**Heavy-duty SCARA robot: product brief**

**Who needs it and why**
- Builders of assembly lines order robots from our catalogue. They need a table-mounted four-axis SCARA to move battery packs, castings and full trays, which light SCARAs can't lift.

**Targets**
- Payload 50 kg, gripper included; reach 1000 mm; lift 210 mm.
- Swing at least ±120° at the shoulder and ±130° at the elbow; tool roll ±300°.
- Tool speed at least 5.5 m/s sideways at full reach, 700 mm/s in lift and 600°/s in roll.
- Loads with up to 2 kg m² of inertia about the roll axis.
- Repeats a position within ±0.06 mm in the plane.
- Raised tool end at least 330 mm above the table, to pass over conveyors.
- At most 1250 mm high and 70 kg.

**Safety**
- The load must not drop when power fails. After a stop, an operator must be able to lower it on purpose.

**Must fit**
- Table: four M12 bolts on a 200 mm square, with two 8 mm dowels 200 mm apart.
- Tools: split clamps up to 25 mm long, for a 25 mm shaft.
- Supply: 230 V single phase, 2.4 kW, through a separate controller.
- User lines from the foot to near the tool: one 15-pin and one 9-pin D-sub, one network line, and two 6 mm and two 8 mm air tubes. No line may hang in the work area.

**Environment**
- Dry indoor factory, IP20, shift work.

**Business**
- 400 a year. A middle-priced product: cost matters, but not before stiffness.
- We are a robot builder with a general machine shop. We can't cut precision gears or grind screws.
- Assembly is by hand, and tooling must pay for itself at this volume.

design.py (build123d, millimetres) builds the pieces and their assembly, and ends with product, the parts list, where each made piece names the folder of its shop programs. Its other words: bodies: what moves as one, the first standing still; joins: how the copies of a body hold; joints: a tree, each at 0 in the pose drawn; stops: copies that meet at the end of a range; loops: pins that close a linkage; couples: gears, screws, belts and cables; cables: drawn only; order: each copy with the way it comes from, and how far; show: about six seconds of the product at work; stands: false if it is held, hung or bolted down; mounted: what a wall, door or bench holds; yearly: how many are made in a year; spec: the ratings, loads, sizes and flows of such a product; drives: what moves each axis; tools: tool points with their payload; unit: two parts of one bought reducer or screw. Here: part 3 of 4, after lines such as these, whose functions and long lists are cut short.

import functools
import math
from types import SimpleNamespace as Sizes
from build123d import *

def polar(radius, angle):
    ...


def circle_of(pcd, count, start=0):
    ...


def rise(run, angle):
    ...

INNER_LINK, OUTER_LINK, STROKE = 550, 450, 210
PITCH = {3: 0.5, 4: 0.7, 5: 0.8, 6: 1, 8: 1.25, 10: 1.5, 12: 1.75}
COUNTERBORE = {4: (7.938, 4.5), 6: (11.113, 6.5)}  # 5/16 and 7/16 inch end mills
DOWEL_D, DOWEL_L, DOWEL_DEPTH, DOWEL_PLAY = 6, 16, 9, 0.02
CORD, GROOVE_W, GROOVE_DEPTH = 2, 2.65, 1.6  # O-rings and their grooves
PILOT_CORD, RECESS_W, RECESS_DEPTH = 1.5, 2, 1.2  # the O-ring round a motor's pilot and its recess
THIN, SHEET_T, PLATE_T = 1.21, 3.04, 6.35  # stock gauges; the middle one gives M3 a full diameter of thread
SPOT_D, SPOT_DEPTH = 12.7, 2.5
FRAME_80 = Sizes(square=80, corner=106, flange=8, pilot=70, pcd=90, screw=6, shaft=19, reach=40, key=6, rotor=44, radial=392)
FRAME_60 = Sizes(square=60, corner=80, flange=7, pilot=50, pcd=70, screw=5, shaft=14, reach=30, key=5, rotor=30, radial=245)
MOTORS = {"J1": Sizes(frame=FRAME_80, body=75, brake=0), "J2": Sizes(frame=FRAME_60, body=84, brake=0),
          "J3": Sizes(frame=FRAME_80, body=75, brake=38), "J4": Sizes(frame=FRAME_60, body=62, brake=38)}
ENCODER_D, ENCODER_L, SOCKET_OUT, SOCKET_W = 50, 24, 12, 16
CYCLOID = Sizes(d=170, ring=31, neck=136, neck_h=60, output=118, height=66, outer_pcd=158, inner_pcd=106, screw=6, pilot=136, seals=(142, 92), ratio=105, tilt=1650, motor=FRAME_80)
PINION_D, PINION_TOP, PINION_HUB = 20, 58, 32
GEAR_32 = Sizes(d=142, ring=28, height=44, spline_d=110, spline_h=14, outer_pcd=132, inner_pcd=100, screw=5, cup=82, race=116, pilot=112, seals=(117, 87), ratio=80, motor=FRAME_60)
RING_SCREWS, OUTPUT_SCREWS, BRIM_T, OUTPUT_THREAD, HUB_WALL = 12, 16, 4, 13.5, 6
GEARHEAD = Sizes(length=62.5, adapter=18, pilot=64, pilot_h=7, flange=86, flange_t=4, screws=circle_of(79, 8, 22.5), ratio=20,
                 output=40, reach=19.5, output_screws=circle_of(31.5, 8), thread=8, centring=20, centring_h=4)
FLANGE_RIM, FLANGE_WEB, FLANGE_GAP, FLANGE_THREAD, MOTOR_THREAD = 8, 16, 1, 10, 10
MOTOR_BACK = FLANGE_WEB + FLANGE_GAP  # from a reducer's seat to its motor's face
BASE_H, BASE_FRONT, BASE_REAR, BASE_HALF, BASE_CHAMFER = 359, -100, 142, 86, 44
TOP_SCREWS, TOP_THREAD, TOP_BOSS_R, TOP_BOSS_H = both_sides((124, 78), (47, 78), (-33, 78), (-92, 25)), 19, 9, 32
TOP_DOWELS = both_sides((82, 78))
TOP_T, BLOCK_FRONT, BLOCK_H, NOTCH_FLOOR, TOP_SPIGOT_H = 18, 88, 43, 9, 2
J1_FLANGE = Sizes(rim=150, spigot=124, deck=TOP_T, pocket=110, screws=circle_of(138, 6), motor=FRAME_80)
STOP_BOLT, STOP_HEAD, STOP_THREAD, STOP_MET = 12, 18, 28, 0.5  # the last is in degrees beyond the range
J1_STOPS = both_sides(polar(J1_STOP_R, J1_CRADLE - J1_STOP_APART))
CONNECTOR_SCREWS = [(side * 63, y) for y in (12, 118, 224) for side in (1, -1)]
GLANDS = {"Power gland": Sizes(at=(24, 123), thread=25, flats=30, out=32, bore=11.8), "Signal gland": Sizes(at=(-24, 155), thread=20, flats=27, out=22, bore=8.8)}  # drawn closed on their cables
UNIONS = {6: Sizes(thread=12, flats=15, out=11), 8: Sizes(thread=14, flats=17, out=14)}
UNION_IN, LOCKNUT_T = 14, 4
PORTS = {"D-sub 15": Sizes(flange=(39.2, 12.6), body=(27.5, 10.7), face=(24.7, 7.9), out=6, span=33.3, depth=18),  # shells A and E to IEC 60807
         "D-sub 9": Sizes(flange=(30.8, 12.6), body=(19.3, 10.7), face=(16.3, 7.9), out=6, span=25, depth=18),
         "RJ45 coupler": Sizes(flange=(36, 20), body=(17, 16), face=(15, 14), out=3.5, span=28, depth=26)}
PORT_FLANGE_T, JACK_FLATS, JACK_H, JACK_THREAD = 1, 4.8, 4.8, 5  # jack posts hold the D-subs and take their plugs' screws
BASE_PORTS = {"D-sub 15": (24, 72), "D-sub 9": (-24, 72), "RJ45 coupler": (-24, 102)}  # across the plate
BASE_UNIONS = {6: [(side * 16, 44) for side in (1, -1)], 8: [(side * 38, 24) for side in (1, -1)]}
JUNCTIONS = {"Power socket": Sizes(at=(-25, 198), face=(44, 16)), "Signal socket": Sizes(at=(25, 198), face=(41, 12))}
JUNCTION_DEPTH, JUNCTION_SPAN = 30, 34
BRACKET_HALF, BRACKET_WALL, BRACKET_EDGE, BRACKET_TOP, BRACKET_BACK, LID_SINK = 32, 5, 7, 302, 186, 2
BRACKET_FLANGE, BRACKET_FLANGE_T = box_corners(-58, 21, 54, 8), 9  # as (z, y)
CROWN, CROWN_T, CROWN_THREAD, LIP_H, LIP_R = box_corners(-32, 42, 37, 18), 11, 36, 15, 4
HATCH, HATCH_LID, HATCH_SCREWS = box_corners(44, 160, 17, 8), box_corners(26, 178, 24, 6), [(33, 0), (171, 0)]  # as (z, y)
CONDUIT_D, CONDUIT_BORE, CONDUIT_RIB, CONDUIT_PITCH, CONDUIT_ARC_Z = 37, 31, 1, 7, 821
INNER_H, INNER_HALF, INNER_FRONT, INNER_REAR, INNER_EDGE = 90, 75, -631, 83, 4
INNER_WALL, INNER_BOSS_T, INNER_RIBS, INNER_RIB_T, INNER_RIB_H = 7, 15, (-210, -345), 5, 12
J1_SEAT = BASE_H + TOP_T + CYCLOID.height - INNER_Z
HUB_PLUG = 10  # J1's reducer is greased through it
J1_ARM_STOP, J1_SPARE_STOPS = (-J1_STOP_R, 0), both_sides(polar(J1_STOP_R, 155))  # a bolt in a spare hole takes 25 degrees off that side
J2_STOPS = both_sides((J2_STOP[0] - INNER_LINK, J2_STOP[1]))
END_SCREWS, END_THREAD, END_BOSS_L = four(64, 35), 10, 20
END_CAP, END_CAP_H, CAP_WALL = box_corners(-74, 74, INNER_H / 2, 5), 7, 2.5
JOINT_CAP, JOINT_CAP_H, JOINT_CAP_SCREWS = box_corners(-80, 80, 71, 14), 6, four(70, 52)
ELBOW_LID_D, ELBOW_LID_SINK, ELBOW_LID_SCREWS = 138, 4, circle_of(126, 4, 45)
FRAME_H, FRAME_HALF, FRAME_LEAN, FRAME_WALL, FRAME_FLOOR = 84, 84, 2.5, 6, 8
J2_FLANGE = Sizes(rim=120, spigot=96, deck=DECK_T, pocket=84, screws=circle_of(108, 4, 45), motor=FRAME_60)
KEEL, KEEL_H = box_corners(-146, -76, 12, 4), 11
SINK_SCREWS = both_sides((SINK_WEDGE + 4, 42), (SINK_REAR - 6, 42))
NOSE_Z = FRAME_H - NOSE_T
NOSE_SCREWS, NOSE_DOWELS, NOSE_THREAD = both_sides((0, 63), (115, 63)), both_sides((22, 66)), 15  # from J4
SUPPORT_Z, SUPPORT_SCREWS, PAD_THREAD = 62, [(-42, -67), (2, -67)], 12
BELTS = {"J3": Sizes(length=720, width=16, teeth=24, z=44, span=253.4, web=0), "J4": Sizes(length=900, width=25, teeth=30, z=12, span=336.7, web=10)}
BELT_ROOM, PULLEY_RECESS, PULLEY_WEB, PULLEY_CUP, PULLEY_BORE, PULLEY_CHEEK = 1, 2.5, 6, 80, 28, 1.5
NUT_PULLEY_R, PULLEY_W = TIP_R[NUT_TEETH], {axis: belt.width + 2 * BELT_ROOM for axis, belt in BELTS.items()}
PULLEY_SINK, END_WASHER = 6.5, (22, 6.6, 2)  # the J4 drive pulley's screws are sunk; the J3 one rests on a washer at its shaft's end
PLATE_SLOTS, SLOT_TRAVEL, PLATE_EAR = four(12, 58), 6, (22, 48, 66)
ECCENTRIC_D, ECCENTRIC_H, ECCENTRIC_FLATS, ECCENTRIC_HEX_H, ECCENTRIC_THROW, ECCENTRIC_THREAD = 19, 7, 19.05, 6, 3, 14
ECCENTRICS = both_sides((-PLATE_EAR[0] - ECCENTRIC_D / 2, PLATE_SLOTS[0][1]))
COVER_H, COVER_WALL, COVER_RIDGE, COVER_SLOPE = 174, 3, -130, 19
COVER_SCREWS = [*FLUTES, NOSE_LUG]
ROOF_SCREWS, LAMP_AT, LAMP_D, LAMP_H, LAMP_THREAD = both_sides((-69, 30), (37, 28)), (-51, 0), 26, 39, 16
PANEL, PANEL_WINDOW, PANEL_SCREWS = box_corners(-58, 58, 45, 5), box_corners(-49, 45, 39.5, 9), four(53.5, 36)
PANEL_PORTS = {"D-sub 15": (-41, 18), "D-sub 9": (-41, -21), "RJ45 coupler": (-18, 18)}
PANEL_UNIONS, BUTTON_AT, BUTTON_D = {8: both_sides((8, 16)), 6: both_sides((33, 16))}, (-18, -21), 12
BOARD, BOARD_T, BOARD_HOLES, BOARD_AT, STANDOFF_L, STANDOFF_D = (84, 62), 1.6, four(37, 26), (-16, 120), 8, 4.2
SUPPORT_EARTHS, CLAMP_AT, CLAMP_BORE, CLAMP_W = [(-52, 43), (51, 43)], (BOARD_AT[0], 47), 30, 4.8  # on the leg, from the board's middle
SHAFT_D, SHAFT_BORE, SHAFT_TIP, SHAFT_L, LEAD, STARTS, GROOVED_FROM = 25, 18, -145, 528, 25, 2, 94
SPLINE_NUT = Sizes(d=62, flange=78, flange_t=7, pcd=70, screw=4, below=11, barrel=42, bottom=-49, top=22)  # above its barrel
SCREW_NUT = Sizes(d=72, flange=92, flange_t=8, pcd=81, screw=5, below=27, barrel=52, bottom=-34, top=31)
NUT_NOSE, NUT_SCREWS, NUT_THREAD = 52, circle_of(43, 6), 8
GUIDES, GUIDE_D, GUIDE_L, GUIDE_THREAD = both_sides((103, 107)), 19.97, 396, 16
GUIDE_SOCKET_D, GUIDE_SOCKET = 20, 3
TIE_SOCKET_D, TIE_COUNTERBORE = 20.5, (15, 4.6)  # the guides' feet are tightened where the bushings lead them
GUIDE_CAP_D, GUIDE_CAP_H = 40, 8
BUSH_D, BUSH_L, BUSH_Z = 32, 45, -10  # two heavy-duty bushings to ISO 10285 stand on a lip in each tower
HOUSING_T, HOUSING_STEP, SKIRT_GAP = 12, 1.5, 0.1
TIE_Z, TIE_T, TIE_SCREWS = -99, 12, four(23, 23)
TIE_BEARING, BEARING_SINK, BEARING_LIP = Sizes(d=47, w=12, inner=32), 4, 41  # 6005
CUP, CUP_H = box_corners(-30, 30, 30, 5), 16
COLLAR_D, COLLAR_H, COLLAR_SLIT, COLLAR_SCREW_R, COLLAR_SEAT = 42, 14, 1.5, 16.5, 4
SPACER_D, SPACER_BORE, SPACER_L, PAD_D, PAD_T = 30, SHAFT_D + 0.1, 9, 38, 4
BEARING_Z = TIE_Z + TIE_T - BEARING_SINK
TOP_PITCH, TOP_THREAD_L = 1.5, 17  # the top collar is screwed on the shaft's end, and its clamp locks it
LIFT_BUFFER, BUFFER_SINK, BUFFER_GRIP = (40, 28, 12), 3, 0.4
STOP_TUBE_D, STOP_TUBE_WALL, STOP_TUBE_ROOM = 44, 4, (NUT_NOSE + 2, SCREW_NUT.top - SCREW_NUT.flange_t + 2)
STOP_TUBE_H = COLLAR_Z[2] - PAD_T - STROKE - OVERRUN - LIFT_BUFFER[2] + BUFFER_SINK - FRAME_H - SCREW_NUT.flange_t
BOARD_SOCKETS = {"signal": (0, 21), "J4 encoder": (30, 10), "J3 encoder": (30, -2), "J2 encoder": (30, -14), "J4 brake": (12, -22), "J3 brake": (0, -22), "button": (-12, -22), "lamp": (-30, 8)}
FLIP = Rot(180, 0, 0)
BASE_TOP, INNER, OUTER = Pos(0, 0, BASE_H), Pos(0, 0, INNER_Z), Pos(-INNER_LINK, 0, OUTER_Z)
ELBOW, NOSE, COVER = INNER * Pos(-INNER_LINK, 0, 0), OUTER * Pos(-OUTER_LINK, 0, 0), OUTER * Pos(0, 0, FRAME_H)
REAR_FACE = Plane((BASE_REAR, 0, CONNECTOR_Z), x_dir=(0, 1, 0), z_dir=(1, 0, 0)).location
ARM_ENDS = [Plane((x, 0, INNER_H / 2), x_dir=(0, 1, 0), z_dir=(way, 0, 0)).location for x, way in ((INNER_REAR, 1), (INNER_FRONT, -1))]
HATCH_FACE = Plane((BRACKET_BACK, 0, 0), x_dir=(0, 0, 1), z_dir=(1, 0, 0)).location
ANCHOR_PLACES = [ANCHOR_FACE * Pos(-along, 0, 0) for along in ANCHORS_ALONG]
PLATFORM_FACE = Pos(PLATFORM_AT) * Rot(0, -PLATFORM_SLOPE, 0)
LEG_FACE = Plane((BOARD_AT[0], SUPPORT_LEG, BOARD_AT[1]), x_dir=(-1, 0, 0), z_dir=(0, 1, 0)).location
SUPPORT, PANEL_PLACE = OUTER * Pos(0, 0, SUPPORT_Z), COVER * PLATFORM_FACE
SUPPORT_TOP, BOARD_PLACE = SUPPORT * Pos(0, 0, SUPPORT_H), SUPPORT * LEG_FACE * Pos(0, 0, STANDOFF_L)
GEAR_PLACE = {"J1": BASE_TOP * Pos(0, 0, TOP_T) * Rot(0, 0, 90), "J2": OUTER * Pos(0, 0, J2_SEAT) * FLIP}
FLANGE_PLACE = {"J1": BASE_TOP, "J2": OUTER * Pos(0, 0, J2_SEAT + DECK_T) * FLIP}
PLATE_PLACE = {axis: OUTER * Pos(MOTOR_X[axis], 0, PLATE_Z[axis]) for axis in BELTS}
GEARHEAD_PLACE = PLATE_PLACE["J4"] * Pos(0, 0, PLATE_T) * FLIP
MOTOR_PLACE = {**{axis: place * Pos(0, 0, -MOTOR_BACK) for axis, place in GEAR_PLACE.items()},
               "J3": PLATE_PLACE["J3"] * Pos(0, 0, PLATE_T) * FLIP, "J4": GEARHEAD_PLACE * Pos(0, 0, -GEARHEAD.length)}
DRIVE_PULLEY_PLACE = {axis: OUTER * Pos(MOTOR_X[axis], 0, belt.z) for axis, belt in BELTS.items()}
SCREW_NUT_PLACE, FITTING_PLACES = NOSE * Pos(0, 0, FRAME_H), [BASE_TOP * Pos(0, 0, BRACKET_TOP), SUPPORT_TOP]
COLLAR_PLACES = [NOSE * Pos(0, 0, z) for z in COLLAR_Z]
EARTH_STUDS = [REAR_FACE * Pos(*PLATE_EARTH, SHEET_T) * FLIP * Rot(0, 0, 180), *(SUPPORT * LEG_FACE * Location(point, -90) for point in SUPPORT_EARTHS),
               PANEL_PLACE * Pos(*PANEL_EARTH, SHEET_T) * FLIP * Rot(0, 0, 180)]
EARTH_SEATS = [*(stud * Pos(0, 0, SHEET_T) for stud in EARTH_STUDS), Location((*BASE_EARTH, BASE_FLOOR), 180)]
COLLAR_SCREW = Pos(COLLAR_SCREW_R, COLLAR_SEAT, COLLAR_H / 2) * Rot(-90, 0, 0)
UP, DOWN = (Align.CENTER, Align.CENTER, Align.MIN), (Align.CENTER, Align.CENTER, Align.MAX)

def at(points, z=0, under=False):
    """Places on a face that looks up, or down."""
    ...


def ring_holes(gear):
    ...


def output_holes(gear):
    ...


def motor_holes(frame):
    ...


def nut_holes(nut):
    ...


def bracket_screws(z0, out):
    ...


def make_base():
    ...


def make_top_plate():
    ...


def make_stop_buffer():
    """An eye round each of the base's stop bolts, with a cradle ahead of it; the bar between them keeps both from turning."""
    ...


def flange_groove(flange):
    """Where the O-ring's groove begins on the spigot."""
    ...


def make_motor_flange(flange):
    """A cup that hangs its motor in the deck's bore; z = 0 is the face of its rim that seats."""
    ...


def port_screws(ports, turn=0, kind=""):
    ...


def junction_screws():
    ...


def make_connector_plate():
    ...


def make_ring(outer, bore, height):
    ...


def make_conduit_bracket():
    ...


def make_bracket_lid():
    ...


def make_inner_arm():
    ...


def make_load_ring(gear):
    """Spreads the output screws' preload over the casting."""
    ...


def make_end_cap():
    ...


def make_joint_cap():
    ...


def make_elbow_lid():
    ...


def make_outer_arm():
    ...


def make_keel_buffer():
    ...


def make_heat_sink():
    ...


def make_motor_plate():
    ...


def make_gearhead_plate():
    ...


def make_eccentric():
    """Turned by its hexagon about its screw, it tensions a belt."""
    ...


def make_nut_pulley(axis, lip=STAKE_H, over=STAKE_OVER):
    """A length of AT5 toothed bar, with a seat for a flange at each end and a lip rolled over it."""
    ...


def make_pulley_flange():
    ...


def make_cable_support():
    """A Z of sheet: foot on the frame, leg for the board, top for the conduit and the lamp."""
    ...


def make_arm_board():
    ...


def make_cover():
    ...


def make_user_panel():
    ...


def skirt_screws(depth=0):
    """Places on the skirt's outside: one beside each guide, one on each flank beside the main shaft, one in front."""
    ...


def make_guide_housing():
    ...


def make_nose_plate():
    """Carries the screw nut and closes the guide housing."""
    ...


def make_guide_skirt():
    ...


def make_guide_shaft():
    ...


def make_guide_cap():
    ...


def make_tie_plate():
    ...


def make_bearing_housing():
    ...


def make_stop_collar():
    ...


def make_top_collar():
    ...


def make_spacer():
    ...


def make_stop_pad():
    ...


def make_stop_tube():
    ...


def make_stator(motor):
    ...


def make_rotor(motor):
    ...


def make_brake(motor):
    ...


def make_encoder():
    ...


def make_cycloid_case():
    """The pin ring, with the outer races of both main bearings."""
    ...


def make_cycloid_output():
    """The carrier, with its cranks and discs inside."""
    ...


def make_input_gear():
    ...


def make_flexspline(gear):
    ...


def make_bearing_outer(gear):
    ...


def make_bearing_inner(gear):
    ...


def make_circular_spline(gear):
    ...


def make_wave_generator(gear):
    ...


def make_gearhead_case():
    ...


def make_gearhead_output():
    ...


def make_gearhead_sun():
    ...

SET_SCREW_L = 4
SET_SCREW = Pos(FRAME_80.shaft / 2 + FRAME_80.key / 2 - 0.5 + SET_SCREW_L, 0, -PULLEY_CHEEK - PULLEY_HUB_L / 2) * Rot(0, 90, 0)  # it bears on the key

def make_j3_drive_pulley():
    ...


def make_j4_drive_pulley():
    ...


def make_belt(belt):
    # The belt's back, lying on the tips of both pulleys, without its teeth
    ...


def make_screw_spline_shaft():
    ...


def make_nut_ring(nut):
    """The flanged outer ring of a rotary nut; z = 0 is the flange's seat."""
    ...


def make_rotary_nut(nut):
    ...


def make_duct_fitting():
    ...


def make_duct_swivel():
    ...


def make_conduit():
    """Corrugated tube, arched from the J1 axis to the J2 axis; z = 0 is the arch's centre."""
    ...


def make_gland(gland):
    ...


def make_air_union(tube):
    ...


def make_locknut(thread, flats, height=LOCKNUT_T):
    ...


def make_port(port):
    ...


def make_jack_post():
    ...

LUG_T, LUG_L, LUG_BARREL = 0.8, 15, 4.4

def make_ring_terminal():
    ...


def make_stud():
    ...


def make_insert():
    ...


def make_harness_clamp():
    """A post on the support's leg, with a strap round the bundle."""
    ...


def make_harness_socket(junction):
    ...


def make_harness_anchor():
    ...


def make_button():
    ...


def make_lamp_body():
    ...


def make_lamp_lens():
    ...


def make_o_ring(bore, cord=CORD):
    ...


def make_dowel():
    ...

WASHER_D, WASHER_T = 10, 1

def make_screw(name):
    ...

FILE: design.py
def make_washer_screw():
    with BuildPart() as screw:
        Cylinder(WASHER_D / 2, WASHER_T, align=UP)
        with Locations((0, 0, WASHER_T)):
            add(make_screw("ISO4762 M5x16"))
    return screw.part


# ================================================================ Fasteners: standard and places
# Every screw in a drive, a joint or the shaft unit goes in with medium thread locker
def on(frame, places):
    return [frame * place for place in places]


def motor_screws(axis):
    f = MOTORS[axis].frame
    return on(MOTOR_PLACE[axis], at(motor_holes(f), -f.flange, under=True))


def output_screws(axis, gear):
    return on(GEAR_PLACE[axis], at(output_holes(gear), gear.height + INNER_BOSS_T + SHEET_T))


def port_places(frame, ports, name, top, turn=0):
    return frame * Location((*ports[name], top), turn)


LOCK_WASHER_T = 0.5
PULLEY_PLACE = {axis: NOSE * Pos(0, 0, belt.z) for axis, belt in BELTS.items()}
PULLEY_FLANGES = [PULLEY_PLACE[axis] * Pos(0, 0, z) for axis in BELTS for z in (-THIN, PULLEY_W[axis])]
PLATE_SCREWS = [place for axis in BELTS for place in on(PLATE_PLACE[axis], at(PLATE_SLOTS, PLATE_T))]
ECCENTRIC_PLACES = [PLATE_PLACE[axis] * Location((x, y), 180 * (y < 0)) * Pos(0, -ECCENTRIC_THROW) for axis in BELTS for x, y in ECCENTRICS]
SHAFT_END = MOTOR_PLACE["J3"] * Pos(0, 0, FRAME_80.reach)
JOINT_CAP_PLACE, ELBOW_LID_PLACE = INNER * Pos(0, 0, INNER_H), ELBOW * Pos(0, 0, ELBOW_LID_SINK) * FLIP
STOP_TUBE_PLACE, TIE_PLACE = SCREW_NUT_PLACE * Pos(0, 0, SCREW_NUT.flange_t), NOSE * Pos(0, 0, TIE_Z)
GUIDE_Z = TIE_Z + TIE_T - GUIDE_SOCKET
GUIDE_CAP_Z = GUIDE_Z + GUIDE_L - GUIDE_SOCKET
SCREWS = {
    "Top plate screw": ("ISO4762 M8x25", on(BASE_TOP, at(TOP_SCREWS, NOTCH_FLOOR))),

    "J1 flange screw": ("ISO4762 M5x16", on(FLANGE_PLACE["J1"], at(J1_FLANGE.screws, -FLANGE_RIM, under=True))),
    "J1 motor screw": ("ISO4762 M6x16", motor_screws("J1")),
    "J1 ring screw": ("ISO4762 M6x45", on(GEAR_PLACE["J1"], at(ring_holes(CYCLOID), CYCLOID.ring))),
    "J1 hub screw": ("ISO4762 M6x45", [GEAR_PLACE["J1"] * Pos(0, 0, PINION_TOP)]),
    "J1 output screw": ("ISO4762 M6x30", output_screws("J1", CYCLOID)),
    "Hub plug": (f"ISO4762 M{HUB_PLUG}x12", [INNER * Pos(0, 0, J1_SEAT + INNER_BOSS_T)]),
    "Base stop bolt": (f"ISO4762 M{STOP_BOLT}x25", on(BASE_TOP, at(J1_STOPS, BLOCK_H))),
    "Arm stop bolt": (f"ISO4762 M{STOP_BOLT}x25", [*on(INNER, at([J1_ARM_STOP], under=True)), *on(INNER, at(J2_STOPS, INNER_H))]),
    "Bracket screw": ("ISO7380 M6x16", bracket_screws(BASE_H, BRACKET_FLANGE_T - SPOT_DEPTH)),
    "Bracket lid screw": ("ISO7380 M3x6", on(BASE_TOP * HATCH_FACE, at(HATCH_SCREWS, THIN))),
    "Anchor screw": ("ISO4762 M4x10", on(BASE_TOP, ANCHOR_PLACES)),
    "Connector plate screw": ("ISO7380 M4x10", on(REAR_FACE, at(CONNECTOR_SCREWS, SHEET_T))),
    "Base port screw": ("ISO7380 M3x6", on(REAR_FACE, at(port_screws(BASE_PORTS, 0, "RJ45"), SHEET_T + PORT_FLANGE_T))),
    "Harness socket screw": ("ISO7380 M3x10", on(REAR_FACE, at(junction_screws(), SHEET_T))),
    "Earth screw": ("ISO4762 M4x10", [EARTH_SEATS[-1] * Pos(0, 0, LOCK_WASHER_T + LUG_T)]),
    "End cap screw": ("ISO7380 M4x14", [place for end in ARM_ENDS for place in on(INNER * end, at(END_SCREWS, END_CAP_H))]),
    "Joint cap screw": ("ISO7380 M4x12", on(JOINT_CAP_PLACE, at(JOINT_CAP_SCREWS, JOINT_CAP_H))),
    "Elbow lid screw": ("ISO7380 M4x10", on(ELBOW_LID_PLACE, at(ELBOW_LID_SCREWS, THIN))),
    "J2 flange screw": ("ISO4762 M5x16", on(FLANGE_PLACE["J2"], at(J2_FLANGE.screws, -FLANGE_RIM, under=True))),
    "J2 motor screw": ("ISO4762 M5x16", motor_screws("J2")),
    "J2 ring screw": ("ISO4762 M5x40", on(GEAR_PLACE["J2"], at(ring_holes(GEAR_32), GEAR_32.ring))),
    "J2 hub screw": ("ISO4762 M5x16", [GEAR_PLACE["J2"] * Pos(0, 0, GEAR_32.motor.reach - MOTOR_BACK + HUB_WALL)]),
    "J2 output screw": ("ISO4762 M5x30", output_screws("J2", GEAR_32)),
    "Heat sink screw": ("ISO4762 M4x14", on(OUTER, at(SINK_SCREWS, COUNTERBORE[4][1] - KEEL_H, under=True))),
    "Guide housing screw": ("ISO4762 M6x16", on(NOSE, at(NOSE_SCREWS, COUNTERBORE[6][1] - HOUSING_T, under=True))),
    "Nose plate screw": ("ISO7380 M6x25", on(NOSE, at(NOSE_SCREWS, FRAME_H))),
    "Skirt screw": ("ISO7380 M3x6", on(NOSE, skirt_screws())),
    "Spline nut screw": ("ISO4762 M4x16", on(NOSE, at(nut_holes(SPLINE_NUT), SPLINE_NUT.flange_t))),
    "Screw nut screw": ("ISO7380 M5x20", on(STOP_TUBE_PLACE, at(nut_holes(SCREW_NUT), STOP_TUBE_WALL))),
    "J4 pulley screw": ("ISO4762 M5x12", on(PULLEY_PLACE["J4"], at(NUT_SCREWS, BELTS["J4"].web + PULLEY_WEB))),
    "J3 pulley screw": ("ISO4762 M5x12", on(PULLEY_PLACE["J3"], at(NUT_SCREWS, BELTS["J3"].web, under=True))),
    "Eccentric screw": ("ISO4762 M6x25", [place * Pos(0, ECCENTRIC_THROW, ECCENTRIC_H + ECCENTRIC_HEX_H) for place in ECCENTRIC_PLACES]),
    "J3 motor screw": ("ISO4762 M6x16", motor_screws("J3")),
    "J4 motor screw": ("ISO4762 M5x16", motor_screws("J4")),
    "Gearhead screw": ("ISO4762 M4x10", on(GEARHEAD_PLACE, at(GEARHEAD.screws, -GEARHEAD.flange_t, under=True))),
    "Drive pulley screw": ("ISO4762 M5x30", on(DRIVE_PULLEY_PLACE["J4"], at(GEARHEAD.output_screws, PULLEY_SINK - PULLEY_CHEEK, under=True))),
    "Pulley set screw": (f"ISO4026 M4x{SET_SCREW_L}", [DRIVE_PULLEY_PLACE["J3"] * SET_SCREW]),
    "Pulley end screw": ("ISO4762 M6x12", [SHAFT_END * Pos(0, 0, END_WASHER[2])]),
    "Support screw": ("ISO4762 M5x12", on(SUPPORT, at(SUPPORT_SCREWS, SHEET_T))),
    "Harness clamp screw": ("ISO7380 M4x10", on(SUPPORT * LEG_FACE, at([CLAMP_AT], under=True))),
    "Board screw": ("ISO4762 M3x6", on(BOARD_PLACE, at(BOARD_HOLES, BOARD_T))),
    "Cover screw": ("ISO7380 M4x10", on(COVER, at(COVER_SCREWS, COVER_WALL))),
    "Roof screw": ("ISO7380 M3x16", on(COVER, at(ROOF_SCREWS, COVER_H))),
    "Panel screw": ("ISO7380 M3x8", on(PANEL_PLACE, at(PANEL_SCREWS, SHEET_T))),
    "Panel port screw": ("ISO7380 M3x6", on(PANEL_PLACE, at(port_screws(PANEL_PORTS, 90, "RJ45"), SHEET_T + PORT_FLANGE_T))),
    "Bearing housing screw": ("ISO7380 M5x25", on(TIE_PLACE, at(TIE_SCREWS, TIE_T + CUP_H))),
    "Guide foot screw": ("ISO7380 M8x16", on(TIE_PLACE, at(GUIDES, TIE_COUNTERBORE[1], under=True))),
    "Guide cap screw": ("ISO10642 M8x16", on(NOSE, at(GUIDES, GUIDE_CAP_Z + GUIDE_CAP_H))),
    "Collar screw": ("ISO4762 M4x14", [place * COLLAR_SCREW for place in COLLAR_PLACES]),
}
PLATED_SCREWS = ("Nose plate screw", "Screw nut screw", "Guide foot screw", "Bearing housing screw", "Earth screw")  # grade 10.9; the other button heads are stainless
JACK_POSTS = [place for frame, ports, turn in ((REAR_FACE, BASE_PORTS, 0), (PANEL_PLACE, PANEL_PORTS, 90)) for place in on(frame, at(port_screws(ports, turn, "D-sub"), SHEET_T + PORT_FLANGE_T))]


def screws(name):
    standard, places = SCREWS[name]
    return each(places, make_screw(standard))


def each(places, piece):
    return [place * piece for place in places]


def under(frame, points, z=0):
    """Places for locknuts behind a panel."""
    return on(frame, at(points, z, under=True))


def face_seal(axis, z):
    return GEAR_PLACE[axis] * Pos(0, 0, z)


def flange_seal(axis, flange):
    return FLANGE_PLACE[axis] * Pos(0, 0, flange_groove(flange) + GROOVE_W / 2)


def tail(axis, brake=True):
    """The back of a motor's body, or of its brake."""
    return MOTOR_PLACE[axis] * Pos(0, 0, -MOTORS[axis].body - brake * MOTORS[axis].brake)


FLANGE_SEALS = {"J1": 120.5, "J2": 92.5}
SEAL_SINK = GROOVE_DEPTH / 2

if __name__ == "__main__":
    encoder = make_encoder()
    assembly = Compound(children=[
        make_base(),  # Base-1
        BASE_TOP * make_top_plate(),  # Top plate-1
        BASE_TOP * Pos(0, 0, BLOCK_H) * make_stop_buffer(),  # Stop buffer-1
        REAR_FACE * make_connector_plate(),  # Connector plate-1
        BASE_TOP * make_conduit_bracket(),  # Conduit bracket-1
        BASE_TOP * HATCH_FACE * make_bracket_lid(),  # Bracket lid-1
        *each([BASE_TOP * place * Pos(0, 0, -BRACKET_WALL - 0.1) for place in ANCHOR_PLACES], make_harness_anchor()),  # Harness anchor
        FLANGE_PLACE["J1"] * make_motor_flange(J1_FLANGE),  # J1 motor flange-1
        MOTOR_PLACE["J1"] * make_stator(MOTORS["J1"]),  # J1 motor-1
        MOTOR_PLACE["J1"] * make_rotor(MOTORS["J1"]),  # J1 rotor-1
        tail("J1") * encoder,  # J1 encoder-1
        GEAR_PLACE["J1"] * make_cycloid_case(),  # J1 reducer case-1
        GEAR_PLACE["J1"] * make_cycloid_output(),  # J1 reducer output-1
        GEAR_PLACE["J1"] * make_input_gear(),  # J1 input gear-1
        flange_seal("J1", J1_FLANGE) * make_o_ring(FLANGE_SEALS["J1"]),  # J1 flange O-ring-1
        MOTOR_PLACE["J1"] * Pos(0, 0, RECESS_DEPTH / 2) * make_o_ring(FRAME_80.pilot, PILOT_CORD),  # J1 motor O-ring-1
        face_seal("J1", SEAL_SINK) * make_o_ring(CYCLOID.seals[0]),  # J1 brim O-ring-1
        face_seal("J1", CYCLOID.height - SEAL_SINK) * make_o_ring(CYCLOID.seals[1]),  # J1 output O-ring-1
        INNER * make_inner_arm(),  # Inner arm-1
        GEAR_PLACE["J1"] * Pos(0, 0, CYCLOID.height + INNER_BOSS_T) * make_load_ring(CYCLOID),  # J1 load ring-1
        GEAR_PLACE["J2"] * Pos(0, 0, GEAR_32.height + INNER_BOSS_T) * make_load_ring(GEAR_32),  # J2 load ring-1
        *each(on(INNER, ARM_ENDS), make_end_cap()),  # End cap
        JOINT_CAP_PLACE * make_joint_cap(),  # Joint cap-1
        ELBOW_LID_PLACE * make_elbow_lid(),  # Elbow lid-1
        OUTER * make_outer_arm(),  # Outer arm-1
        OUTER * make_keel_buffer(),  # Keel buffer-1
        OUTER * make_heat_sink(),  # Heat sink-1
        FLANGE_PLACE["J2"] * make_motor_flange(J2_FLANGE),  # J2 motor flange-1
        MOTOR_PLACE["J2"] * make_stator(MOTORS["J2"]),  # J2 motor-1
        MOTOR_PLACE["J2"] * make_rotor(MOTORS["J2"]),  # J2 rotor-1
        tail("J2") * encoder,  # J2 encoder-1
        GEAR_PLACE["J2"] * make_flexspline(GEAR_32),  # J2 flexspline-1
        GEAR_PLACE["J2"] * make_bearing_outer(GEAR_32),  # J2 bearing outer ring-1
        GEAR_PLACE["J2"] * make_bearing_inner(GEAR_32),  # J2 bearing inner ring-1
        GEAR_PLACE["J2"] * make_circular_spline(GEAR_32),  # J2 circular spline-1
        GEAR_PLACE["J2"] * make_wave_generator(GEAR_32),  # J2 wave generator-1
        flange_seal("J2", J2_FLANGE) * make_o_ring(FLANGE_SEALS["J2"]),  # J2 flange O-ring-1
        MOTOR_PLACE["J2"] * Pos(0, 0, RECESS_DEPTH / 2) * make_o_ring(FRAME_60.pilot, PILOT_CORD),  # J2 motor O-ring-1
        face_seal("J2", SEAL_SINK) * make_o_ring(GEAR_32.seals[0]),  # J2 brim O-ring-1
        face_seal("J2", GEAR_32.height - SEAL_SINK) * make_o_ring(GEAR_32.seals[1]),  # J2 output O-ring-1
        PLATE_PLACE["J3"] * make_motor_plate(),  # Motor plate-1
        MOTOR_PLACE["J3"] * make_stator(MOTORS["J3"]),  # J3 motor-1
        MOTOR_PLACE["J3"] * make_rotor(MOTORS["J3"]),  # J3 rotor-1
        tail("J3", False) * make_brake(MOTORS["J3"]),  # J3 brake-1
        tail("J3") * encoder,  # J3 encoder-1
        PLATE_PLACE["J4"] * make_gearhead_plate(),  # Gearhead plate-1
        GEARHEAD_PLACE * make_gearhead_case(),  # J4 gearhead-1
        GEARHEAD_PLACE * make_gearhead_output(),  # J4 planet carrier-1
        GEARHEAD_PLACE * make_gearhead_sun(),  # J4 sun gear-1
        MOTOR_PLACE["J4"] * make_stator(MOTORS["J4"]),  # J4 motor-1
        MOTOR_PLACE["J4"] * make_rotor(MOTORS["J4"]),  # J4 rotor-1
        tail("J4", False) * make_brake(MOTORS["J4"]),  # J4 brake-1
        tail("J4") * encoder,  # J4 encoder-1
        DRIVE_PULLEY_PLACE["J3"] * make_j3_drive_pulley(),  # J3 drive pulley-1
        SHAFT_END * make_ring(*END_WASHER),  # Pulley end washer-1
        DRIVE_PULLEY_PLACE["J4"] * make_j4_drive_pulley(),  # J4 drive pulley-1
        PULLEY_PLACE["J3"] * make_nut_pulley("J3"),  # J3 nut pulley-1
        PULLEY_PLACE["J4"] * make_nut_pulley("J4"),  # J4 nut pulley-1
        *each(PULLEY_FLANGES, make_pulley_flange()),  # Pulley flange
        PULLEY_PLACE["J3"] * Pos(0, 0, BELT_ROOM) * make_belt(BELTS["J3"]),  # J3 belt-1
        PULLEY_PLACE["J4"] * Pos(0, 0, BELT_ROOM) * make_belt(BELTS["J4"]),  # J4 belt-1
        *each(ECCENTRIC_PLACES, make_eccentric()),  # Eccentric
        NOSE * make_guide_housing(),  # Guide housing-1
        NOSE * Pos(0, 0, NOSE_Z) * make_nose_plate(),  # Nose plate-1
        NOSE * make_guide_skirt(),  # Guide skirt-1
        *each(on(NOSE, at(NOSE_DOWELS, DOWEL_DEPTH - DOWEL_L)) + on(BASE_TOP, at(TOP_DOWELS, -DOWEL_DEPTH)), make_dowel()),  # Dowel
        *each(on(NOSE, at(GUIDES, BUSH_Z) + at(GUIDES, BUSH_Z + BUSH_L)), make_ring(BUSH_D, GUIDE_SOCKET_D, BUSH_L)),  # Linear bushing
        NOSE * Pos(0, 0, SHAFT_TIP) * make_screw_spline_shaft(),  # Screw spline shaft-1
        NOSE * make_nut_ring(SPLINE_NUT),  # Spline nut ring-1
        NOSE * make_rotary_nut(SPLINE_NUT),  # Spline nut-1
        SCREW_NUT_PLACE * make_nut_ring(SCREW_NUT),  # Screw nut ring-1
        SCREW_NUT_PLACE * make_rotary_nut(SCREW_NUT),  # Screw nut-1
        STOP_TUBE_PLACE * make_stop_tube(),  # Stop tube-1
        STOP_TUBE_PLACE * Pos(0, 0, STOP_TUBE_H - BUFFER_SINK) * make_ring(*LIFT_BUFFER),  # Lift buffer-1
        *each(COLLAR_PLACES[:2], make_stop_collar()),  # Stop collar
        COLLAR_PLACES[2] * make_top_collar(),  # Top collar-1
        COLLAR_PLACES[2] * Pos(0, 0, -PAD_T) * make_stop_pad(),  # Stop pad-1
        COLLAR_PLACES[1] * Pos(0, 0, COLLAR_H) * make_stop_pad(),  # Nut pad-1
        *each(on(NOSE, [Pos(0, 0, BEARING_Z - SPACER_L), Pos(0, 0, BEARING_Z + TIE_BEARING.w)]), make_spacer()),  # Spacer
        NOSE * Pos(0, 0, BEARING_Z) * make_ring(TIE_BEARING.inner, SHAFT_D, TIE_BEARING.w),  # Tie bearing inner ring-1
        NOSE * Pos(0, 0, BEARING_Z) * make_ring(TIE_BEARING.d, TIE_BEARING.inner + 0.4, TIE_BEARING.w),  # Tie bearing outer ring-1
        TIE_PLACE * make_tie_plate(),  # Tie plate-1
        TIE_PLACE * Pos(0, 0, TIE_T) * make_bearing_housing(),  # Bearing housing-1
        *each(on(NOSE, at(GUIDES, GUIDE_Z)), make_guide_shaft()),  # Guide shaft
        *each(on(NOSE, at(GUIDES, GUIDE_CAP_Z)), make_guide_cap()),  # Guide cap
        SUPPORT * make_cable_support(),  # Cable support-1
        *each(on(SUPPORT * LEG_FACE, at(BOARD_HOLES)), make_ring(STANDOFF_D, 3, STANDOFF_L)),  # Standoff
        BOARD_PLACE * make_arm_board(),  # Arm board-1
        SUPPORT * LEG_FACE * Pos(*CLAMP_AT, SHEET_T) * make_harness_clamp(),  # Harness clamp-1
        SUPPORT_TOP * Pos(LAMP_AT) * make_lamp_body(),  # Lamp-1
        SUPPORT_TOP * Pos(LAMP_AT) * make_lamp_lens(),  # Lamp lens-1
        *each(under(SUPPORT_TOP, [LAMP_AT], -SHEET_T), make_locknut(LAMP_THREAD, 19)),  # Lamp locknut
        COVER * make_cover(),  # Cover-1
        PANEL_PLACE * make_user_panel(),  # User panel-1
        *each(on(PANEL_PLACE, at(PANEL_SCREWS)), make_insert()),  # Panel insert
        PANEL_PLACE * Pos(*BUTTON_AT, SHEET_T) * make_button(),  # Brake release button-1
        *each([port_places(REAR_FACE, BASE_PORTS, "D-sub 15", SHEET_T), port_places(PANEL_PLACE, PANEL_PORTS, "D-sub 15", SHEET_T, 90)], make_port(PORTS["D-sub 15"])),  # D-sub 15 socket
        *each([port_places(REAR_FACE, BASE_PORTS, "D-sub 9", SHEET_T), port_places(PANEL_PLACE, PANEL_PORTS, "D-sub 9", SHEET_T, 90)], make_port(PORTS["D-sub 9"])),  # D-sub 9 socket
        *each([port_places(REAR_FACE, BASE_PORTS, "RJ45 coupler", SHEET_T), port_places(PANEL_PLACE, PANEL_PORTS, "RJ45 coupler", SHEET_T, 90)], make_port(PORTS["RJ45 coupler"])),  # RJ45 coupler
        *each(JACK_POSTS, make_jack_post()),  # Jack post
        *each(on(REAR_FACE, at(BASE_UNIONS[6], SHEET_T)) + on(PANEL_PLACE, at(PANEL_UNIONS[6], SHEET_T)), make_air_union(6)),  # Small air union
        *each(on(REAR_FACE, at(BASE_UNIONS[8], SHEET_T)) + on(PANEL_PLACE, at(PANEL_UNIONS[8], SHEET_T)), make_air_union(8)),  # Large air union
        *each(under(REAR_FACE, BASE_UNIONS[6]) + under(PANEL_PLACE, [*PANEL_UNIONS[6], BUTTON_AT]), make_locknut(UNIONS[6].thread, UNIONS[6].flats)),  # Small locknut
        *each(under(REAR_FACE, BASE_UNIONS[8]) + under(PANEL_PLACE, PANEL_UNIONS[8]), make_locknut(UNIONS[8].thread, UNIONS[8].flats)),  # Large locknut
        REAR_FACE * Pos(*GLANDS["Power gland"].at, SHEET_T) * make_gland(GLANDS["Power gland"]),  # Power gland-1
        REAR_FACE * Pos(*GLANDS["Signal gland"].at, SHEET_T) * make_gland(GLANDS["Signal gland"]),  # Signal gland-1
        *each(under(REAR_FACE, [GLANDS["Power gland"].at]), make_locknut(25, 30)),  # Power gland locknut
        *each(under(REAR_FACE, [GLANDS["Signal gland"].at]), make_locknut(20, 24)),  # Signal gland locknut
        REAR_FACE * Pos(JUNCTIONS["Power socket"].at) * make_harness_socket(JUNCTIONS["Power socket"]),  # Power socket-1
        REAR_FACE * Pos(JUNCTIONS["Signal socket"].at) * make_harness_socket(JUNCTIONS["Signal socket"]),  # Signal socket-1
        *each(EARTH_STUDS, make_stud()),  # Earth stud
        *each(EARTH_SEATS, make_ring(8, 4.3, LOCK_WASHER_T)),  # Earth washer
        *each([seat * Pos(0, 0, LOCK_WASHER_T) for seat in EARTH_SEATS], make_ring_terminal()),  # Earth terminal
        *each([seat * Pos(0, 0, LOCK_WASHER_T + LUG_T) for seat in EARTH_SEATS[:-1]], make_locknut(4, 7, 3.2)),  # Earth nut
        *each(FITTING_PLACES, make_duct_fitting()),  # Conduit fitting
        *each(FITTING_PLACES, make_duct_swivel()),  # Conduit swivel
        *each(under(SUPPORT_TOP, [(0, 0)], -SHEET_T), make_locknut(CROWN_THREAD, 42)),  # Conduit locknut
        Pos(-INNER_LINK / 2, 0, CONDUIT_ARC_Z) * make_conduit(),  # Conduit-1
        *screws("Top plate screw"),  # Top plate screw
        *screws("J1 flange screw"),  # J1 flange screw
        *screws("J1 motor screw"),  # J1 motor screw
        *screws("J1 ring screw"),  # J1 ring screw
        *screws("J1 hub screw"),  # J1 hub screw
        *screws("J1 output screw"),  # J1 output screw
        *screws("Hub plug"),  # Hub plug
        *screws("Base stop bolt"),  # Base stop bolt
        *screws("Arm stop bolt"),  # Arm stop bolt
        *screws("Bracket screw"),  # Bracket screw
        *screws("Bracket lid screw"),  # Bracket lid screw
        *screws("Anchor screw"),  # Anchor screw
        *screws("Connector plate screw"),  # Connector plate screw
        *screws("Base port screw"),  # Base port screw
        *screws("Harness socket screw"),  # Harness socket screw
        *screws("Earth screw"),  # Earth screw
        *screws("End cap screw"),  # End cap screw
        *screws("Joint cap screw"),  # Joint cap screw
        *screws("Elbow lid screw"),  # Elbow lid screw
        *screws("J2 flange screw"),  # J2 flange screw
        *screws("J2 motor screw"),  # J2 motor screw
        *screws("J2 ring screw"),  # J2 ring screw
        *screws("J2 hub screw"),  # J2 hub screw
        *screws("J2 output screw"),  # J2 output screw
        *screws("Heat sink screw"),  # Heat sink screw
        *screws("Guide housing screw"),  # Guide housing screw
        *screws("Nose plate screw"),  # Nose plate screw
        *screws("Skirt screw"),  # Skirt screw
        *screws("Spline nut screw"),  # Spline nut screw
        *screws("Screw nut screw"),  # Screw nut screw
        *screws("J4 pulley screw"),  # J4 pulley screw
        *screws("J3 pulley screw"),  # J3 pulley screw
        *each(PLATE_SCREWS, make_washer_screw()),  # Motor plate screw
        *screws("Eccentric screw"),  # Eccentric screw
        *screws("J3 motor screw"),  # J3 motor screw
        *screws("J4 motor screw"),  # J4 motor screw
        *screws("Gearhead screw"),  # Gearhead screw
        *screws("Drive pulley screw"),  # Drive pulley screw
        *screws("Pulley set screw"),  # Pulley set screw
        *screws("Pulley end screw"),  # Pulley end screw
        *screws("Support screw"),  # Support screw
        *screws("Harness clamp screw"),  # Harness clamp screw
        *screws("Board screw"),  # Board screw
        *screws("Cover screw"),  # Cover screw
        *screws("Roof screw"),  # Roof screw
        *screws("Panel screw"),  # Panel screw
        *screws("Panel port screw"),  # Panel port screw
        *screws("Bearing housing screw"),  # Bearing housing screw
        *screws("Guide foot screw"),  # Guide foot screw
        *screws("Guide cap screw"),  # Guide cap screw
        *screws("Collar screw"),  # Collar screw
    ])


# ================================================================ Harness
def run(d, finish, *stations):
    """A cable along straight lines through (body, point[, radius]), with a round bend at each corner."""
    points, through = [Vector(station[1]) for station in stations], []
    ways = [(b - a).normalized() for a, b in zip(points, points[1:])]

    def mark(body, point, way):
        if not through or (Vector(through[-1][1]) - point).length > 1:
            through.append([body, [round(v, 1) for v in point], [round(v, 3) for v in way]])

    mark(stations[0][0], points[0], ways[0])
    for (body, _, *radius), corner, come, go in zip(stations[1:], points[1:], ways, ways[1:]):
        reach = rise(radius[0] if radius else 3.3 * d, come.get_angle(go) / 2)
        mark(body, corner - come * reach, come)
        mark(body, corner + go * reach, go)
    mark(stations[-1][0], points[-1], ways[-1])
    return {"d": d, "finish": finish, "through": through}


def spot(frame, x=0, y=0, z=0):
    return tuple((frame * Pos(x, y, z)).position)


def trunk(lane):
    """One lane of the bundle: up the base, through the bracket, over the arch."""
    u, v = lane
    flat = [(x + 0.75 * u * dx, 1.45 * v, z + 0.75 * u * dz) for x, z, dx, dz in ((72, 254, 1, -0.36), (160.5, 363, 1, -0.36), (164, 556, 1, 0.71))]
    r = INNER_LINK / 2 + u
    arch = [(polar(r / math.cos(math.radians(15)), angle)) for angle in range(15, 180, 30)]
    return [*(("base", p, 30) for p in flat), ("base", (u, v, 615 + 0.71 * u), 32 + u / 2), *(("conduit", (x - INNER_LINK / 2, v, CONDUIT_ARC_Z + z), r - 0.01) for x, z in arch)]


def from_rear(lane, x, y, depth):
    """From the back of a socket on the connector plate to the foot of the trunk."""
    start = spot(REAR_FACE, x, y, -depth)
    return [("base", start), ("base", (72 + 0.75 * lane[0], start[1], start[2]))]


def in_arm(*points):
    return [("outer arm", point) for point in points]


def drop(lane, z):
    return -INNER_LINK - lane[0], lane[1], z


def to_panel(lane, side, z, low, x, y, depth):
    """Down from the conduit to z, along the motors' flanks, across in front of them at the lower height, and up into the back of the user panel."""
    behind = spot(PANEL_PLACE, x, y, -depth - 10)
    return in_arm(drop(lane, z), (-622, side, z), (-795, side, low), (*behind[:2], low), behind, spot(PANEL_PLACE, x, y, -depth))

def power_socket(axis):
    motor = MOTORS[axis]
    return spot(MOTOR_PLACE[axis], 0, -motor.frame.square / 2 - SOCKET_OUT / 2, -motor.body)


def encoder_socket(axis, way):
    return spot(tail(axis), way * SOCKET_W / 2, ENCODER_D / 2 + 8, -ENCODER_L / 2)


def from_board(name, y):
    start = spot(BOARD_PLACE, *BOARD_SOCKETS[name], BOARD_T)
    return in_arm(start, (start[0], y, start[2]))


def moved(point, x=0, y=0, z=0):
    return point[0] + x, point[1] + y, point[2] + z


def pair(colour, *stations):
    """A coloured lead and its black return, side by side."""
    return [run(1.6, f"{finish} plastic", *((body, moved(point, side, 0, 0.8 * side * (0 < k < len(stations) - 1))) for k, (body, point) in enumerate(stations)))
            for finish, side in ((colour, 1), ("black", -1))]


def earth_leads(x, y):
    """From the power socket to the connector plate, the base and the cable support, and on to the user panel."""
    plate, arriving, leaving, panel, base = ([spot(seat, LUG_L + out, 0, LOCK_WASHER_T + LUG_BARREL / 2) for out in (0, 14)] for seat in EARTH_SEATS)
    first, second = (spot(REAR_FACE, x + across, y - 5, -JUNCTION_DEPTH) for across in (18, -18))
    lane, below = (-5.3, 0), moved(panel[1], z=-70)
    ways = [[("base", p) for p in (first, moved(first, -14), (first[0] - 14, *plate[1][1:]), *plate[::-1])],
            [("base", p) for p in (second, (base[1][0], *second[1:]), moved(base[1], z=60), *base[::-1])],
            [*from_rear(lane, x, y + 4, JUNCTION_DEPTH), *trunk(lane), *in_arm(drop(lane, arriving[1][2]), *arriving[::-1])],
            in_arm(leaving[0], moved(leaving[0], z=-70), moved(leaving[0], -30, 0, -70), (-690, -60, below[2]), (-790, -60, below[2]), below, *panel[::-1])]
    return [run(3, "#9bbf2a plastic", *way) for way in ways]


def harness():
    ring = circle_of(22.6, 9, 10)
    lanes = {"J2": ring[2], "J3": ring[0], "J4": ring[1], "signal": ring[6], "D-sub 15": ring[3], "D-sub 9": ring[4], "RJ45 coupler": ring[5], 6: ring[7:9], 8: [(0, 4.2), (0, -4.2)]}
    (power_x, junction_y), (signal_x, _) = (socket.at for socket in JUNCTIONS.values())
    cables = []
    for gland, x, turn in zip(GLANDS.values(), (power_x, signal_x), (62, 80)):
        mouth, socket = spot(REAR_FACE, *gland.at, gland.out + SHEET_T), spot(REAR_FACE, x, junction_y, -JUNCTION_DEPTH)
        cables.append(run(gland.bore, "black rubber", *(("base", p) for p in (mouth, (turn, *mouth[1:]), (turn, *socket[1:]), socket))))
    plug, socket = power_socket("J1"), spot(REAR_FACE, power_x - 16, junction_y, -JUNCTION_DEPTH)
    cables.append(run(6, "orange plastic", *(("base", p) for p in (socket, moved(socket, -25), (*plug[:2], socket[2]), plug))))
    plug, socket = encoder_socket("J1", 1), spot(REAR_FACE, signal_x + 16, junction_y, -JUNCTION_DEPTH)
    cables.append(run(4, "green plastic", *(("base", p) for p in (socket, (plug[0], 50, socket[2]), (plug[0], 50, plug[2]), plug))))
    cables += earth_leads(power_x, junction_y)
    for axis, across, z, side in (("J2", -8, 728, 0), ("J3", 8, 716, 46), ("J4", 0, 728, 37)):
        lane, plug = lanes[axis], power_socket(axis)
        way = [(-622, side, z), (*plug[:2], z)] if side else [moved(plug, z=40)]
        cables.append(run(6, "orange plastic", *from_rear(lane, power_x + across, junction_y - 4, JUNCTION_DEPTH), *trunk(lane), *in_arm(drop(lane, z), *way, plug)))
    lane = lanes["signal"]
    plug = spot(BOARD_PLACE, *BOARD_SOCKETS["signal"], BOARD_T)
    cables.append(run(6, "green plastic", *from_rear(lane, signal_x, junction_y - 4, JUNCTION_DEPTH), *trunk(lane), *in_arm(drop(lane, plug[2]), plug)))
    inner, outer = 57, 65.5
    for name, d, *way in (("D-sub 15", 5.5, outer, 674, 645), ("D-sub 9", 4.5, inner, 680, 637), ("RJ45 coupler", 5.5, outer, 686, 654)):
        depth = PORTS[name].depth
        cables.append(run(d, "grey plastic", *from_rear(lanes[name], *BASE_PORTS[name], depth - SHEET_T), *trunk(lanes[name]), *to_panel(lanes[name], *way, *PANEL_PORTS[name], depth - SHEET_T)))
    for tube, z, lows in ((6, 705, (690, 681)), (8, 695, (672, 662))):
        for lane, rear, front, side, low in zip(lanes[tube], BASE_UNIONS[tube], PANEL_UNIONS[tube], (outer, inner), lows):
            cables.append(run(tube, "#3f8fd0 plastic", *from_rear(lane, *rear, UNION_IN - SHEET_T), *trunk(lane), *to_panel(lane, side, z, low, *front, UNION_IN - SHEET_T)))
    for axis, y in (("J3", -14), ("J4", -20)):
        brake = spot(tail(axis, False), SOCKET_W / 2, MOTORS[axis].frame.square / 2 + 8, SOCKET_W / 2 - MOTORS[axis].brake)
        for name, end in (("encoder", encoder_socket(axis, 1)), ("brake", brake)):
            start = from_board(f"{axis} {name}", y)
            lane = [(-640, -47, end[2] - 10), (-700, -47, end[2] - 4), moved(end, 20)] if axis == "J3" else [(-638, end[1], end[2])]
            way = [*start, *in_arm((-618, y, start[0][1][2]), *lane, end)]
            cables += [run(4, "green plastic", *way)] if name == "encoder" else pair("red", *way)
    plug = encoder_socket("J2", -1)
    cables.append(run(4, "green plastic", *from_board("J2 encoder", -16), *in_arm((-590, -16, plug[2]), moved(plug, -16), plug)))
    lamp = spot(SUPPORT_TOP, *LAMP_AT, -16)
    cables += pair("white", *from_board("lamp", -18), *in_arm(moved(lamp, z=-25), lamp))
    below = spot(PANEL_PLACE, *BUTTON_AT, -70)
    cables += pair("yellow", *from_board("button", -24), *in_arm((-614, -24, 672), (-640, -52, 668), (-790, -52, below[2]), below, spot(PANEL_PLACE, *BUTTON_AT, SHEET_T - 18)))
    return cables


# ================================================================ Product
def made(folder, material, finish):
    return {"folder": folder, "material": material, "finish": finish}


def thread(male, d, pitch, start, end):
    return {"male": male, "d": d, "pitch": pitch, "from": list(start), "to": list(end)}


def holes(size, points, z0, z1):
    return [thread(False, size, PITCH[size], (x, y, z0), (x, y, z1)) for x, y in points]


def bought(name, material, finish, grams, threads=()):
    return {"bought": name, "material": material, "finish": finish, "grams": grams, **({"threads": list(threads)} if threads else {})}


def panel_part(name, material, finish, grams, d, pitch, length):
    return bought(name, material, finish, grams, [thread(True, d, pitch, (0, 0, 0), (0, 0, -length))])


def locknut(d, pitch, grams):
    return bought(f"panel locknut M{d} x {pitch}", "brass", "nickel", grams, [thread(False, d, pitch, (0, 0, 0), (0, 0, LOCKNUT_T))])


def servo(axis, watts, grams, brake=None, brake_grams=None):
    motor, f = MOTORS[axis], MOTORS[axis].frame
    name = f"{axis} AC servo motor 200 V {watts} W, {f.square} frame, {f.radial} N across its shaft, batteryless absolute encoder, " + (f"24 V spring brake {brake} N m" if motor.brake else "shaft seal")
    parts = {f"{axis} motor": bought(name, "steel", "#26282b paint", round(0.7 * grams)),
             f"{axis} rotor": bought(name, "steel", "steel", round(0.3 * grams), holes(f.screw, [(0, 0)], f.reach, f.reach - 13)),
             f"{axis} encoder": bought(name, "plastic", "#8c1d1d plastic", 80)}
    return {**parts, f"{axis} brake": bought(name, "steel", "#4a4d52 paint", brake_grams)} if motor.brake else parts


def reducer(axis, gear, size, grams):
    name = f"strain wave reducer size {size}, {gear.ratio}:1, hat type, with Oldham hub, crossed roller bearing and lip seal"
    tapped_holes = holes(gear.screw, output_holes(gear), gear.height, gear.height - OUTPUT_THREAD)
    shares = (("flexspline", 0.1, "blackened steel", ()), ("bearing outer ring", 0.3, "blackened steel", ()), ("bearing inner ring", 0.29, "blackened steel", ()),
              ("circular spline", 0.15, "blackened steel", tapped_holes), ("wave generator", 0.16, "steel", ()))
    return {f"{axis} {part}": bought(name, "steel", finish, round(share * grams), threads) for part, share, finish, threads in shares}


def belt_drive(axis, hub, threads=()):
    belt = BELTS[axis]
    return {f"{axis} belt": bought(f"high-load timing belt AT5 x {belt.length}, {belt.width} wide, steel cords", "TPU", "black rubber", round(0.0034 * belt.width * belt.length)),
            f"{axis} drive pulley": bought(f"flanged timing pulley AT5, {belt.teeth} teeth, for a {belt.width} belt, {hub}", "aluminium", "aluminium", round(0.11 * belt.teeth * belt.width), threads),
            f"{axis} nut pulley": made(f"{axis.lower()}_nut_pulley", "aluminium 6061-T6", "aluminium")}


def o_ring(bore, cord=CORD):
    return {"bought": f"ORING {bore}x{cord}", "material": "rubber NBR", "finish": "black rubber"}


def copies(*names):
    """Every copy of these pieces; a name with its number stands for itself."""
    counts = {name: len(places) for name, (_, places) in SCREWS.items()} | COUNTS
    return [copy for name in names for copy in ([name] if name.rpartition("-")[2].isdigit() else [f"{name}-{k + 1}" for k in range(counts.get(name, 1))])]


def some(name, first, last):
    return [f"{name}-{k}" for k in range(first, last + 1)]


def put(way, travel, *names):
    return {"put": [copy for name in names for copy in ([name] if name[0] == "@" else copies(name))], "from": list(way), "travel": travel}


def first(*names):
    return {"put": copies(*names)}


def laid(name, how):
    return {"put": copies(name), "in_place": how}


def group(name, *steps):
    return {"group": name, "steps": list(steps)}


def hinge(name, carrier, body, place, **more):
    return {"name": name, "type": "hinge", "on": carrier, "moves": body, "at": list(spot(place)), "axis": [0, 0, 1], **more}


def motor_parts(axis):
    return [f"{axis} {part}" for part in ("motor", "rotor", "encoder", "brake")[:3 + bool(MOTORS[axis].brake)]]


def reducer_parts(axis):
    return [f"{axis} {part}" for part in ("flexspline", "bearing outer ring", "bearing inner ring", "circular spline", "wave generator")]


def earth_point(k):
    return [f"Earth {part}-{k}" for part in ("stud", "washer", "terminal", "nut")]


def earthing(k):
    """The stud is pressed in from the sheet's far face; washer, terminal and nut follow from the near one."""
    stud, *rest = earth_point(k)
    way = Plane(EARTH_STUDS[k - 1]).z_dir
    return [put(-way, 15, stud), *(put(way, 15, copy) for copy in rest)]


COUNTS = {"End cap": 2, "Motor plate screw": 8, "Eccentric": 4, "Pulley flange": 4, "Dowel": 4, "Linear bushing": 4, "Stop collar": 2, "Spacer": 2,
          "Guide shaft": 2, "Guide cap": 2, "Standoff": 4, "Panel insert": 4, "Harness anchor": 2}
ABOVE, BELOW, REAR, FRONT, FAR, NEAR = (0, 0, 1), (0, 0, -1), (1, 0, 0), (-1, 0, 0), (0, 1, 0), (0, -1, 0)
HOOK_IN = 32  # the J3 drive drops into its belt's loop so far ahead of its place
OVER_PANEL = tuple(Plane(PLATFORM_FACE).z_dir)
UNDER_PANEL = tuple(-v for v in OVER_PANEL)
WHITE, LIGHT_GREY, ARM_GREY = "#e4e7ea", "#cdd1d2", "#a6a7a9"
SCREW_SPLINE = "ball screw spline 25 x 25, hollow, with rotary screw nut and spline nut on angular contact bearings"
CYCLOID_NAME = f"cycloidal reducer {CYCLOID.ratio}:1, {CYCLOID.d} flange, 400 N m, with input gear, lip seal and two angular contact main bearings for {CYCLOID.tilt} N m of tilt"
GEARHEAD_NAME = f"low-backlash planetary gearbox {GEARHEAD.ratio}:1, size 64, flange output, 40 N m, 110 N m of tilt"
FITTING = "swivel conduit fitting M36 x 1.5 with locking clip"
PANEL_COPIES = ["D-sub 15 socket-2", "D-sub 9 socket-2", "RJ45 coupler-2", *some("Small air union", 3, 4), *some("Large air union", 3, 4), "Brake release button"]
PANEL_LOCKNUTS = [*some("Small locknut", 3, 5), *some("Large locknut", 3, 4)]

product = {
    "name": "SCARA robot, 1000 mm reach, 50 kg payload",
    "yearly": 400,
    # The A356 castings come from the foundry in temper T6, and are machined after it
    "pieces": {
        "Base": made("base", "aluminium A356", f"{LIGHT_GREY} paint"),
        "Top plate": made("top_plate", "aluminium 6061-T6", "aluminium"),
        "Connector plate": made("connector_plate", "steel DC01", f"{LIGHT_GREY} paint"),
        "Conduit bracket": {**made("conduit_bracket", "aluminium A356", "#d5d9dc paint"), "threads": [thread(False, CROWN_THREAD, 1.5, (0, 0, BRACKET_TOP), (0, 0, BRACKET_TOP - CROWN_T))]},
        "Bracket lid": made("bracket_lid", "steel DC01", f"{WHITE} paint"),
        "J1 motor flange": made("j1_motor_flange", "aluminium 6061-T6", "aluminium"),
        "J2 motor flange": made("j2_motor_flange", "aluminium 6061-T6", "aluminium"),
        "Inner arm": made("inner_arm", "aluminium A356", f"{ARM_GREY} paint"),
        "J1 load ring": made("j1_load_ring", "steel C45", "zinc steel"),
        "J2 load ring": made("j2_load_ring", "steel C45", "zinc steel"),
        "End cap": made("end_cap", "ABS", f"{WHITE} plastic"),
        "Joint cap": made("joint_cap", "ABS", f"{WHITE} plastic"),
        "Elbow lid": made("elbow_lid", "steel DC01", f"{ARM_GREY} paint"),
        "Outer arm": made("outer_arm", "aluminium A356", f"{WHITE} paint"),
        "Stop buffer": made("stop_buffer", "TPU", "black rubber"),  # both buffers are 95 Shore A
        "Keel buffer": made("keel_buffer", "TPU", "black rubber"),
        "Heat sink": made("heat_sink", "aluminium 6063-T6", "black anodised aluminium"),
        "Motor plate": made("motor_plate", "mild steel S235", "zinc steel"),
        "Gearhead plate": made("gearhead_plate", "mild steel S235", "zinc steel"),
        "Eccentric": made("eccentric", "free-cutting steel 11SMnPb30", "zinc steel"),
        "Pulley flange": made("pulley_flange", "steel DC01", "zinc steel"),
        "Guide housing": made("guide_housing", "aluminium A356", "aluminium"),
        "Nose plate": made("nose_plate", "aluminium 6061-T6", "aluminium"),
        "Guide skirt": made("guide_skirt", "steel DC01", f"{LIGHT_GREY} paint"),
        "Stop tube": made("stop_tube", "aluminium 6061-T6", "aluminium"),
        "Stop collar": made("stop_collar", "steel C45", "nickel"),
        "Top collar": {**made("top_collar", "steel C45", "nickel"), "threads": [thread(False, SHAFT_D, TOP_PITCH, (0, 0, 0), (0, 0, COLLAR_H))]},
        "Stop pad": made("stop_pad", "rubber NBR", "#8a5a22 rubber"),
        "Nut pad": made("stop_pad", "rubber NBR", "#8b8d8f rubber"),
        "Spacer": made("spacer", "free-cutting steel 11SMnPb30", "nickel"),
        "Tie plate": made("tie_plate", "aluminium 6061-T6", "aluminium"),
        "Bearing housing": made("bearing_housing", "aluminium 6061-T6", "aluminium"),
        "Guide shaft": made("guide_shaft", "steel C45", "chrome"),
        "Guide cap": made("guide_cap", "aluminium 6061-T6", "aluminium"),
        "Cable support": made("cable_support", "steel DC01", "zinc steel"),
        "Arm board": made("arm_board", "FR4", "green"),
        "Cover": made("cover", "PC-ABS V0", f"{WHITE} plastic"),
        "User panel": made("user_panel", "steel DC01", f"{WHITE} paint"),
        **servo("J1", 750, 2300), **servo("J2", 600, 1550), **servo("J3", 750, 2300, 2.4, 750), **servo("J4", 400, 1150, 1.3, 580),
        "J1 reducer case": bought(CYCLOID_NAME, "steel", "blackened steel", 3200),
        "J1 reducer output": bought(CYCLOID_NAME, "steel", "steel", 4100, holes(CYCLOID.screw, output_holes(CYCLOID), CYCLOID.height, CYCLOID.height - OUTPUT_THREAD)),
        "J1 input gear": bought(CYCLOID_NAME, "steel", "steel", 190),
        **reducer("J2", GEAR_32, 32, 3000),
        "J1 flange O-ring": o_ring(FLANGE_SEALS["J1"]), "J1 brim O-ring": o_ring(CYCLOID.seals[0]), "J1 output O-ring": o_ring(CYCLOID.seals[1]),
        "J2 flange O-ring": o_ring(FLANGE_SEALS["J2"]), "J2 brim O-ring": o_ring(GEAR_32.seals[0]), "J2 output O-ring": o_ring(GEAR_32.seals[1]),
        "J1 motor O-ring": o_ring(FRAME_80.pilot, PILOT_CORD), "J2 motor O-ring": o_ring(FRAME_60.pilot, PILOT_CORD),
        "J4 gearhead": bought(GEARHEAD_NAME, "steel", "#6d7176 paint", 900, holes(5, motor_holes(FRAME_60), -GEARHEAD.length, 12 - GEARHEAD.length)),
        "J4 planet carrier": bought(GEARHEAD_NAME, "steel", "steel", 480, holes(5, GEARHEAD.output_screws, GEARHEAD.reach, GEARHEAD.reach - GEARHEAD.thread)),
        "J4 sun gear": bought(GEARHEAD_NAME, "steel", "steel", 120),
        **belt_drive("J3", f"with hub, keyed bore {FRAME_80.shaft}", [thread(False, 4, PITCH[4], spot(SET_SCREW, z=1), spot(SET_SCREW, z=-SET_SCREW_L))]),
        **belt_drive("J4", "to bolt on an ISO 9409-1 flange"),
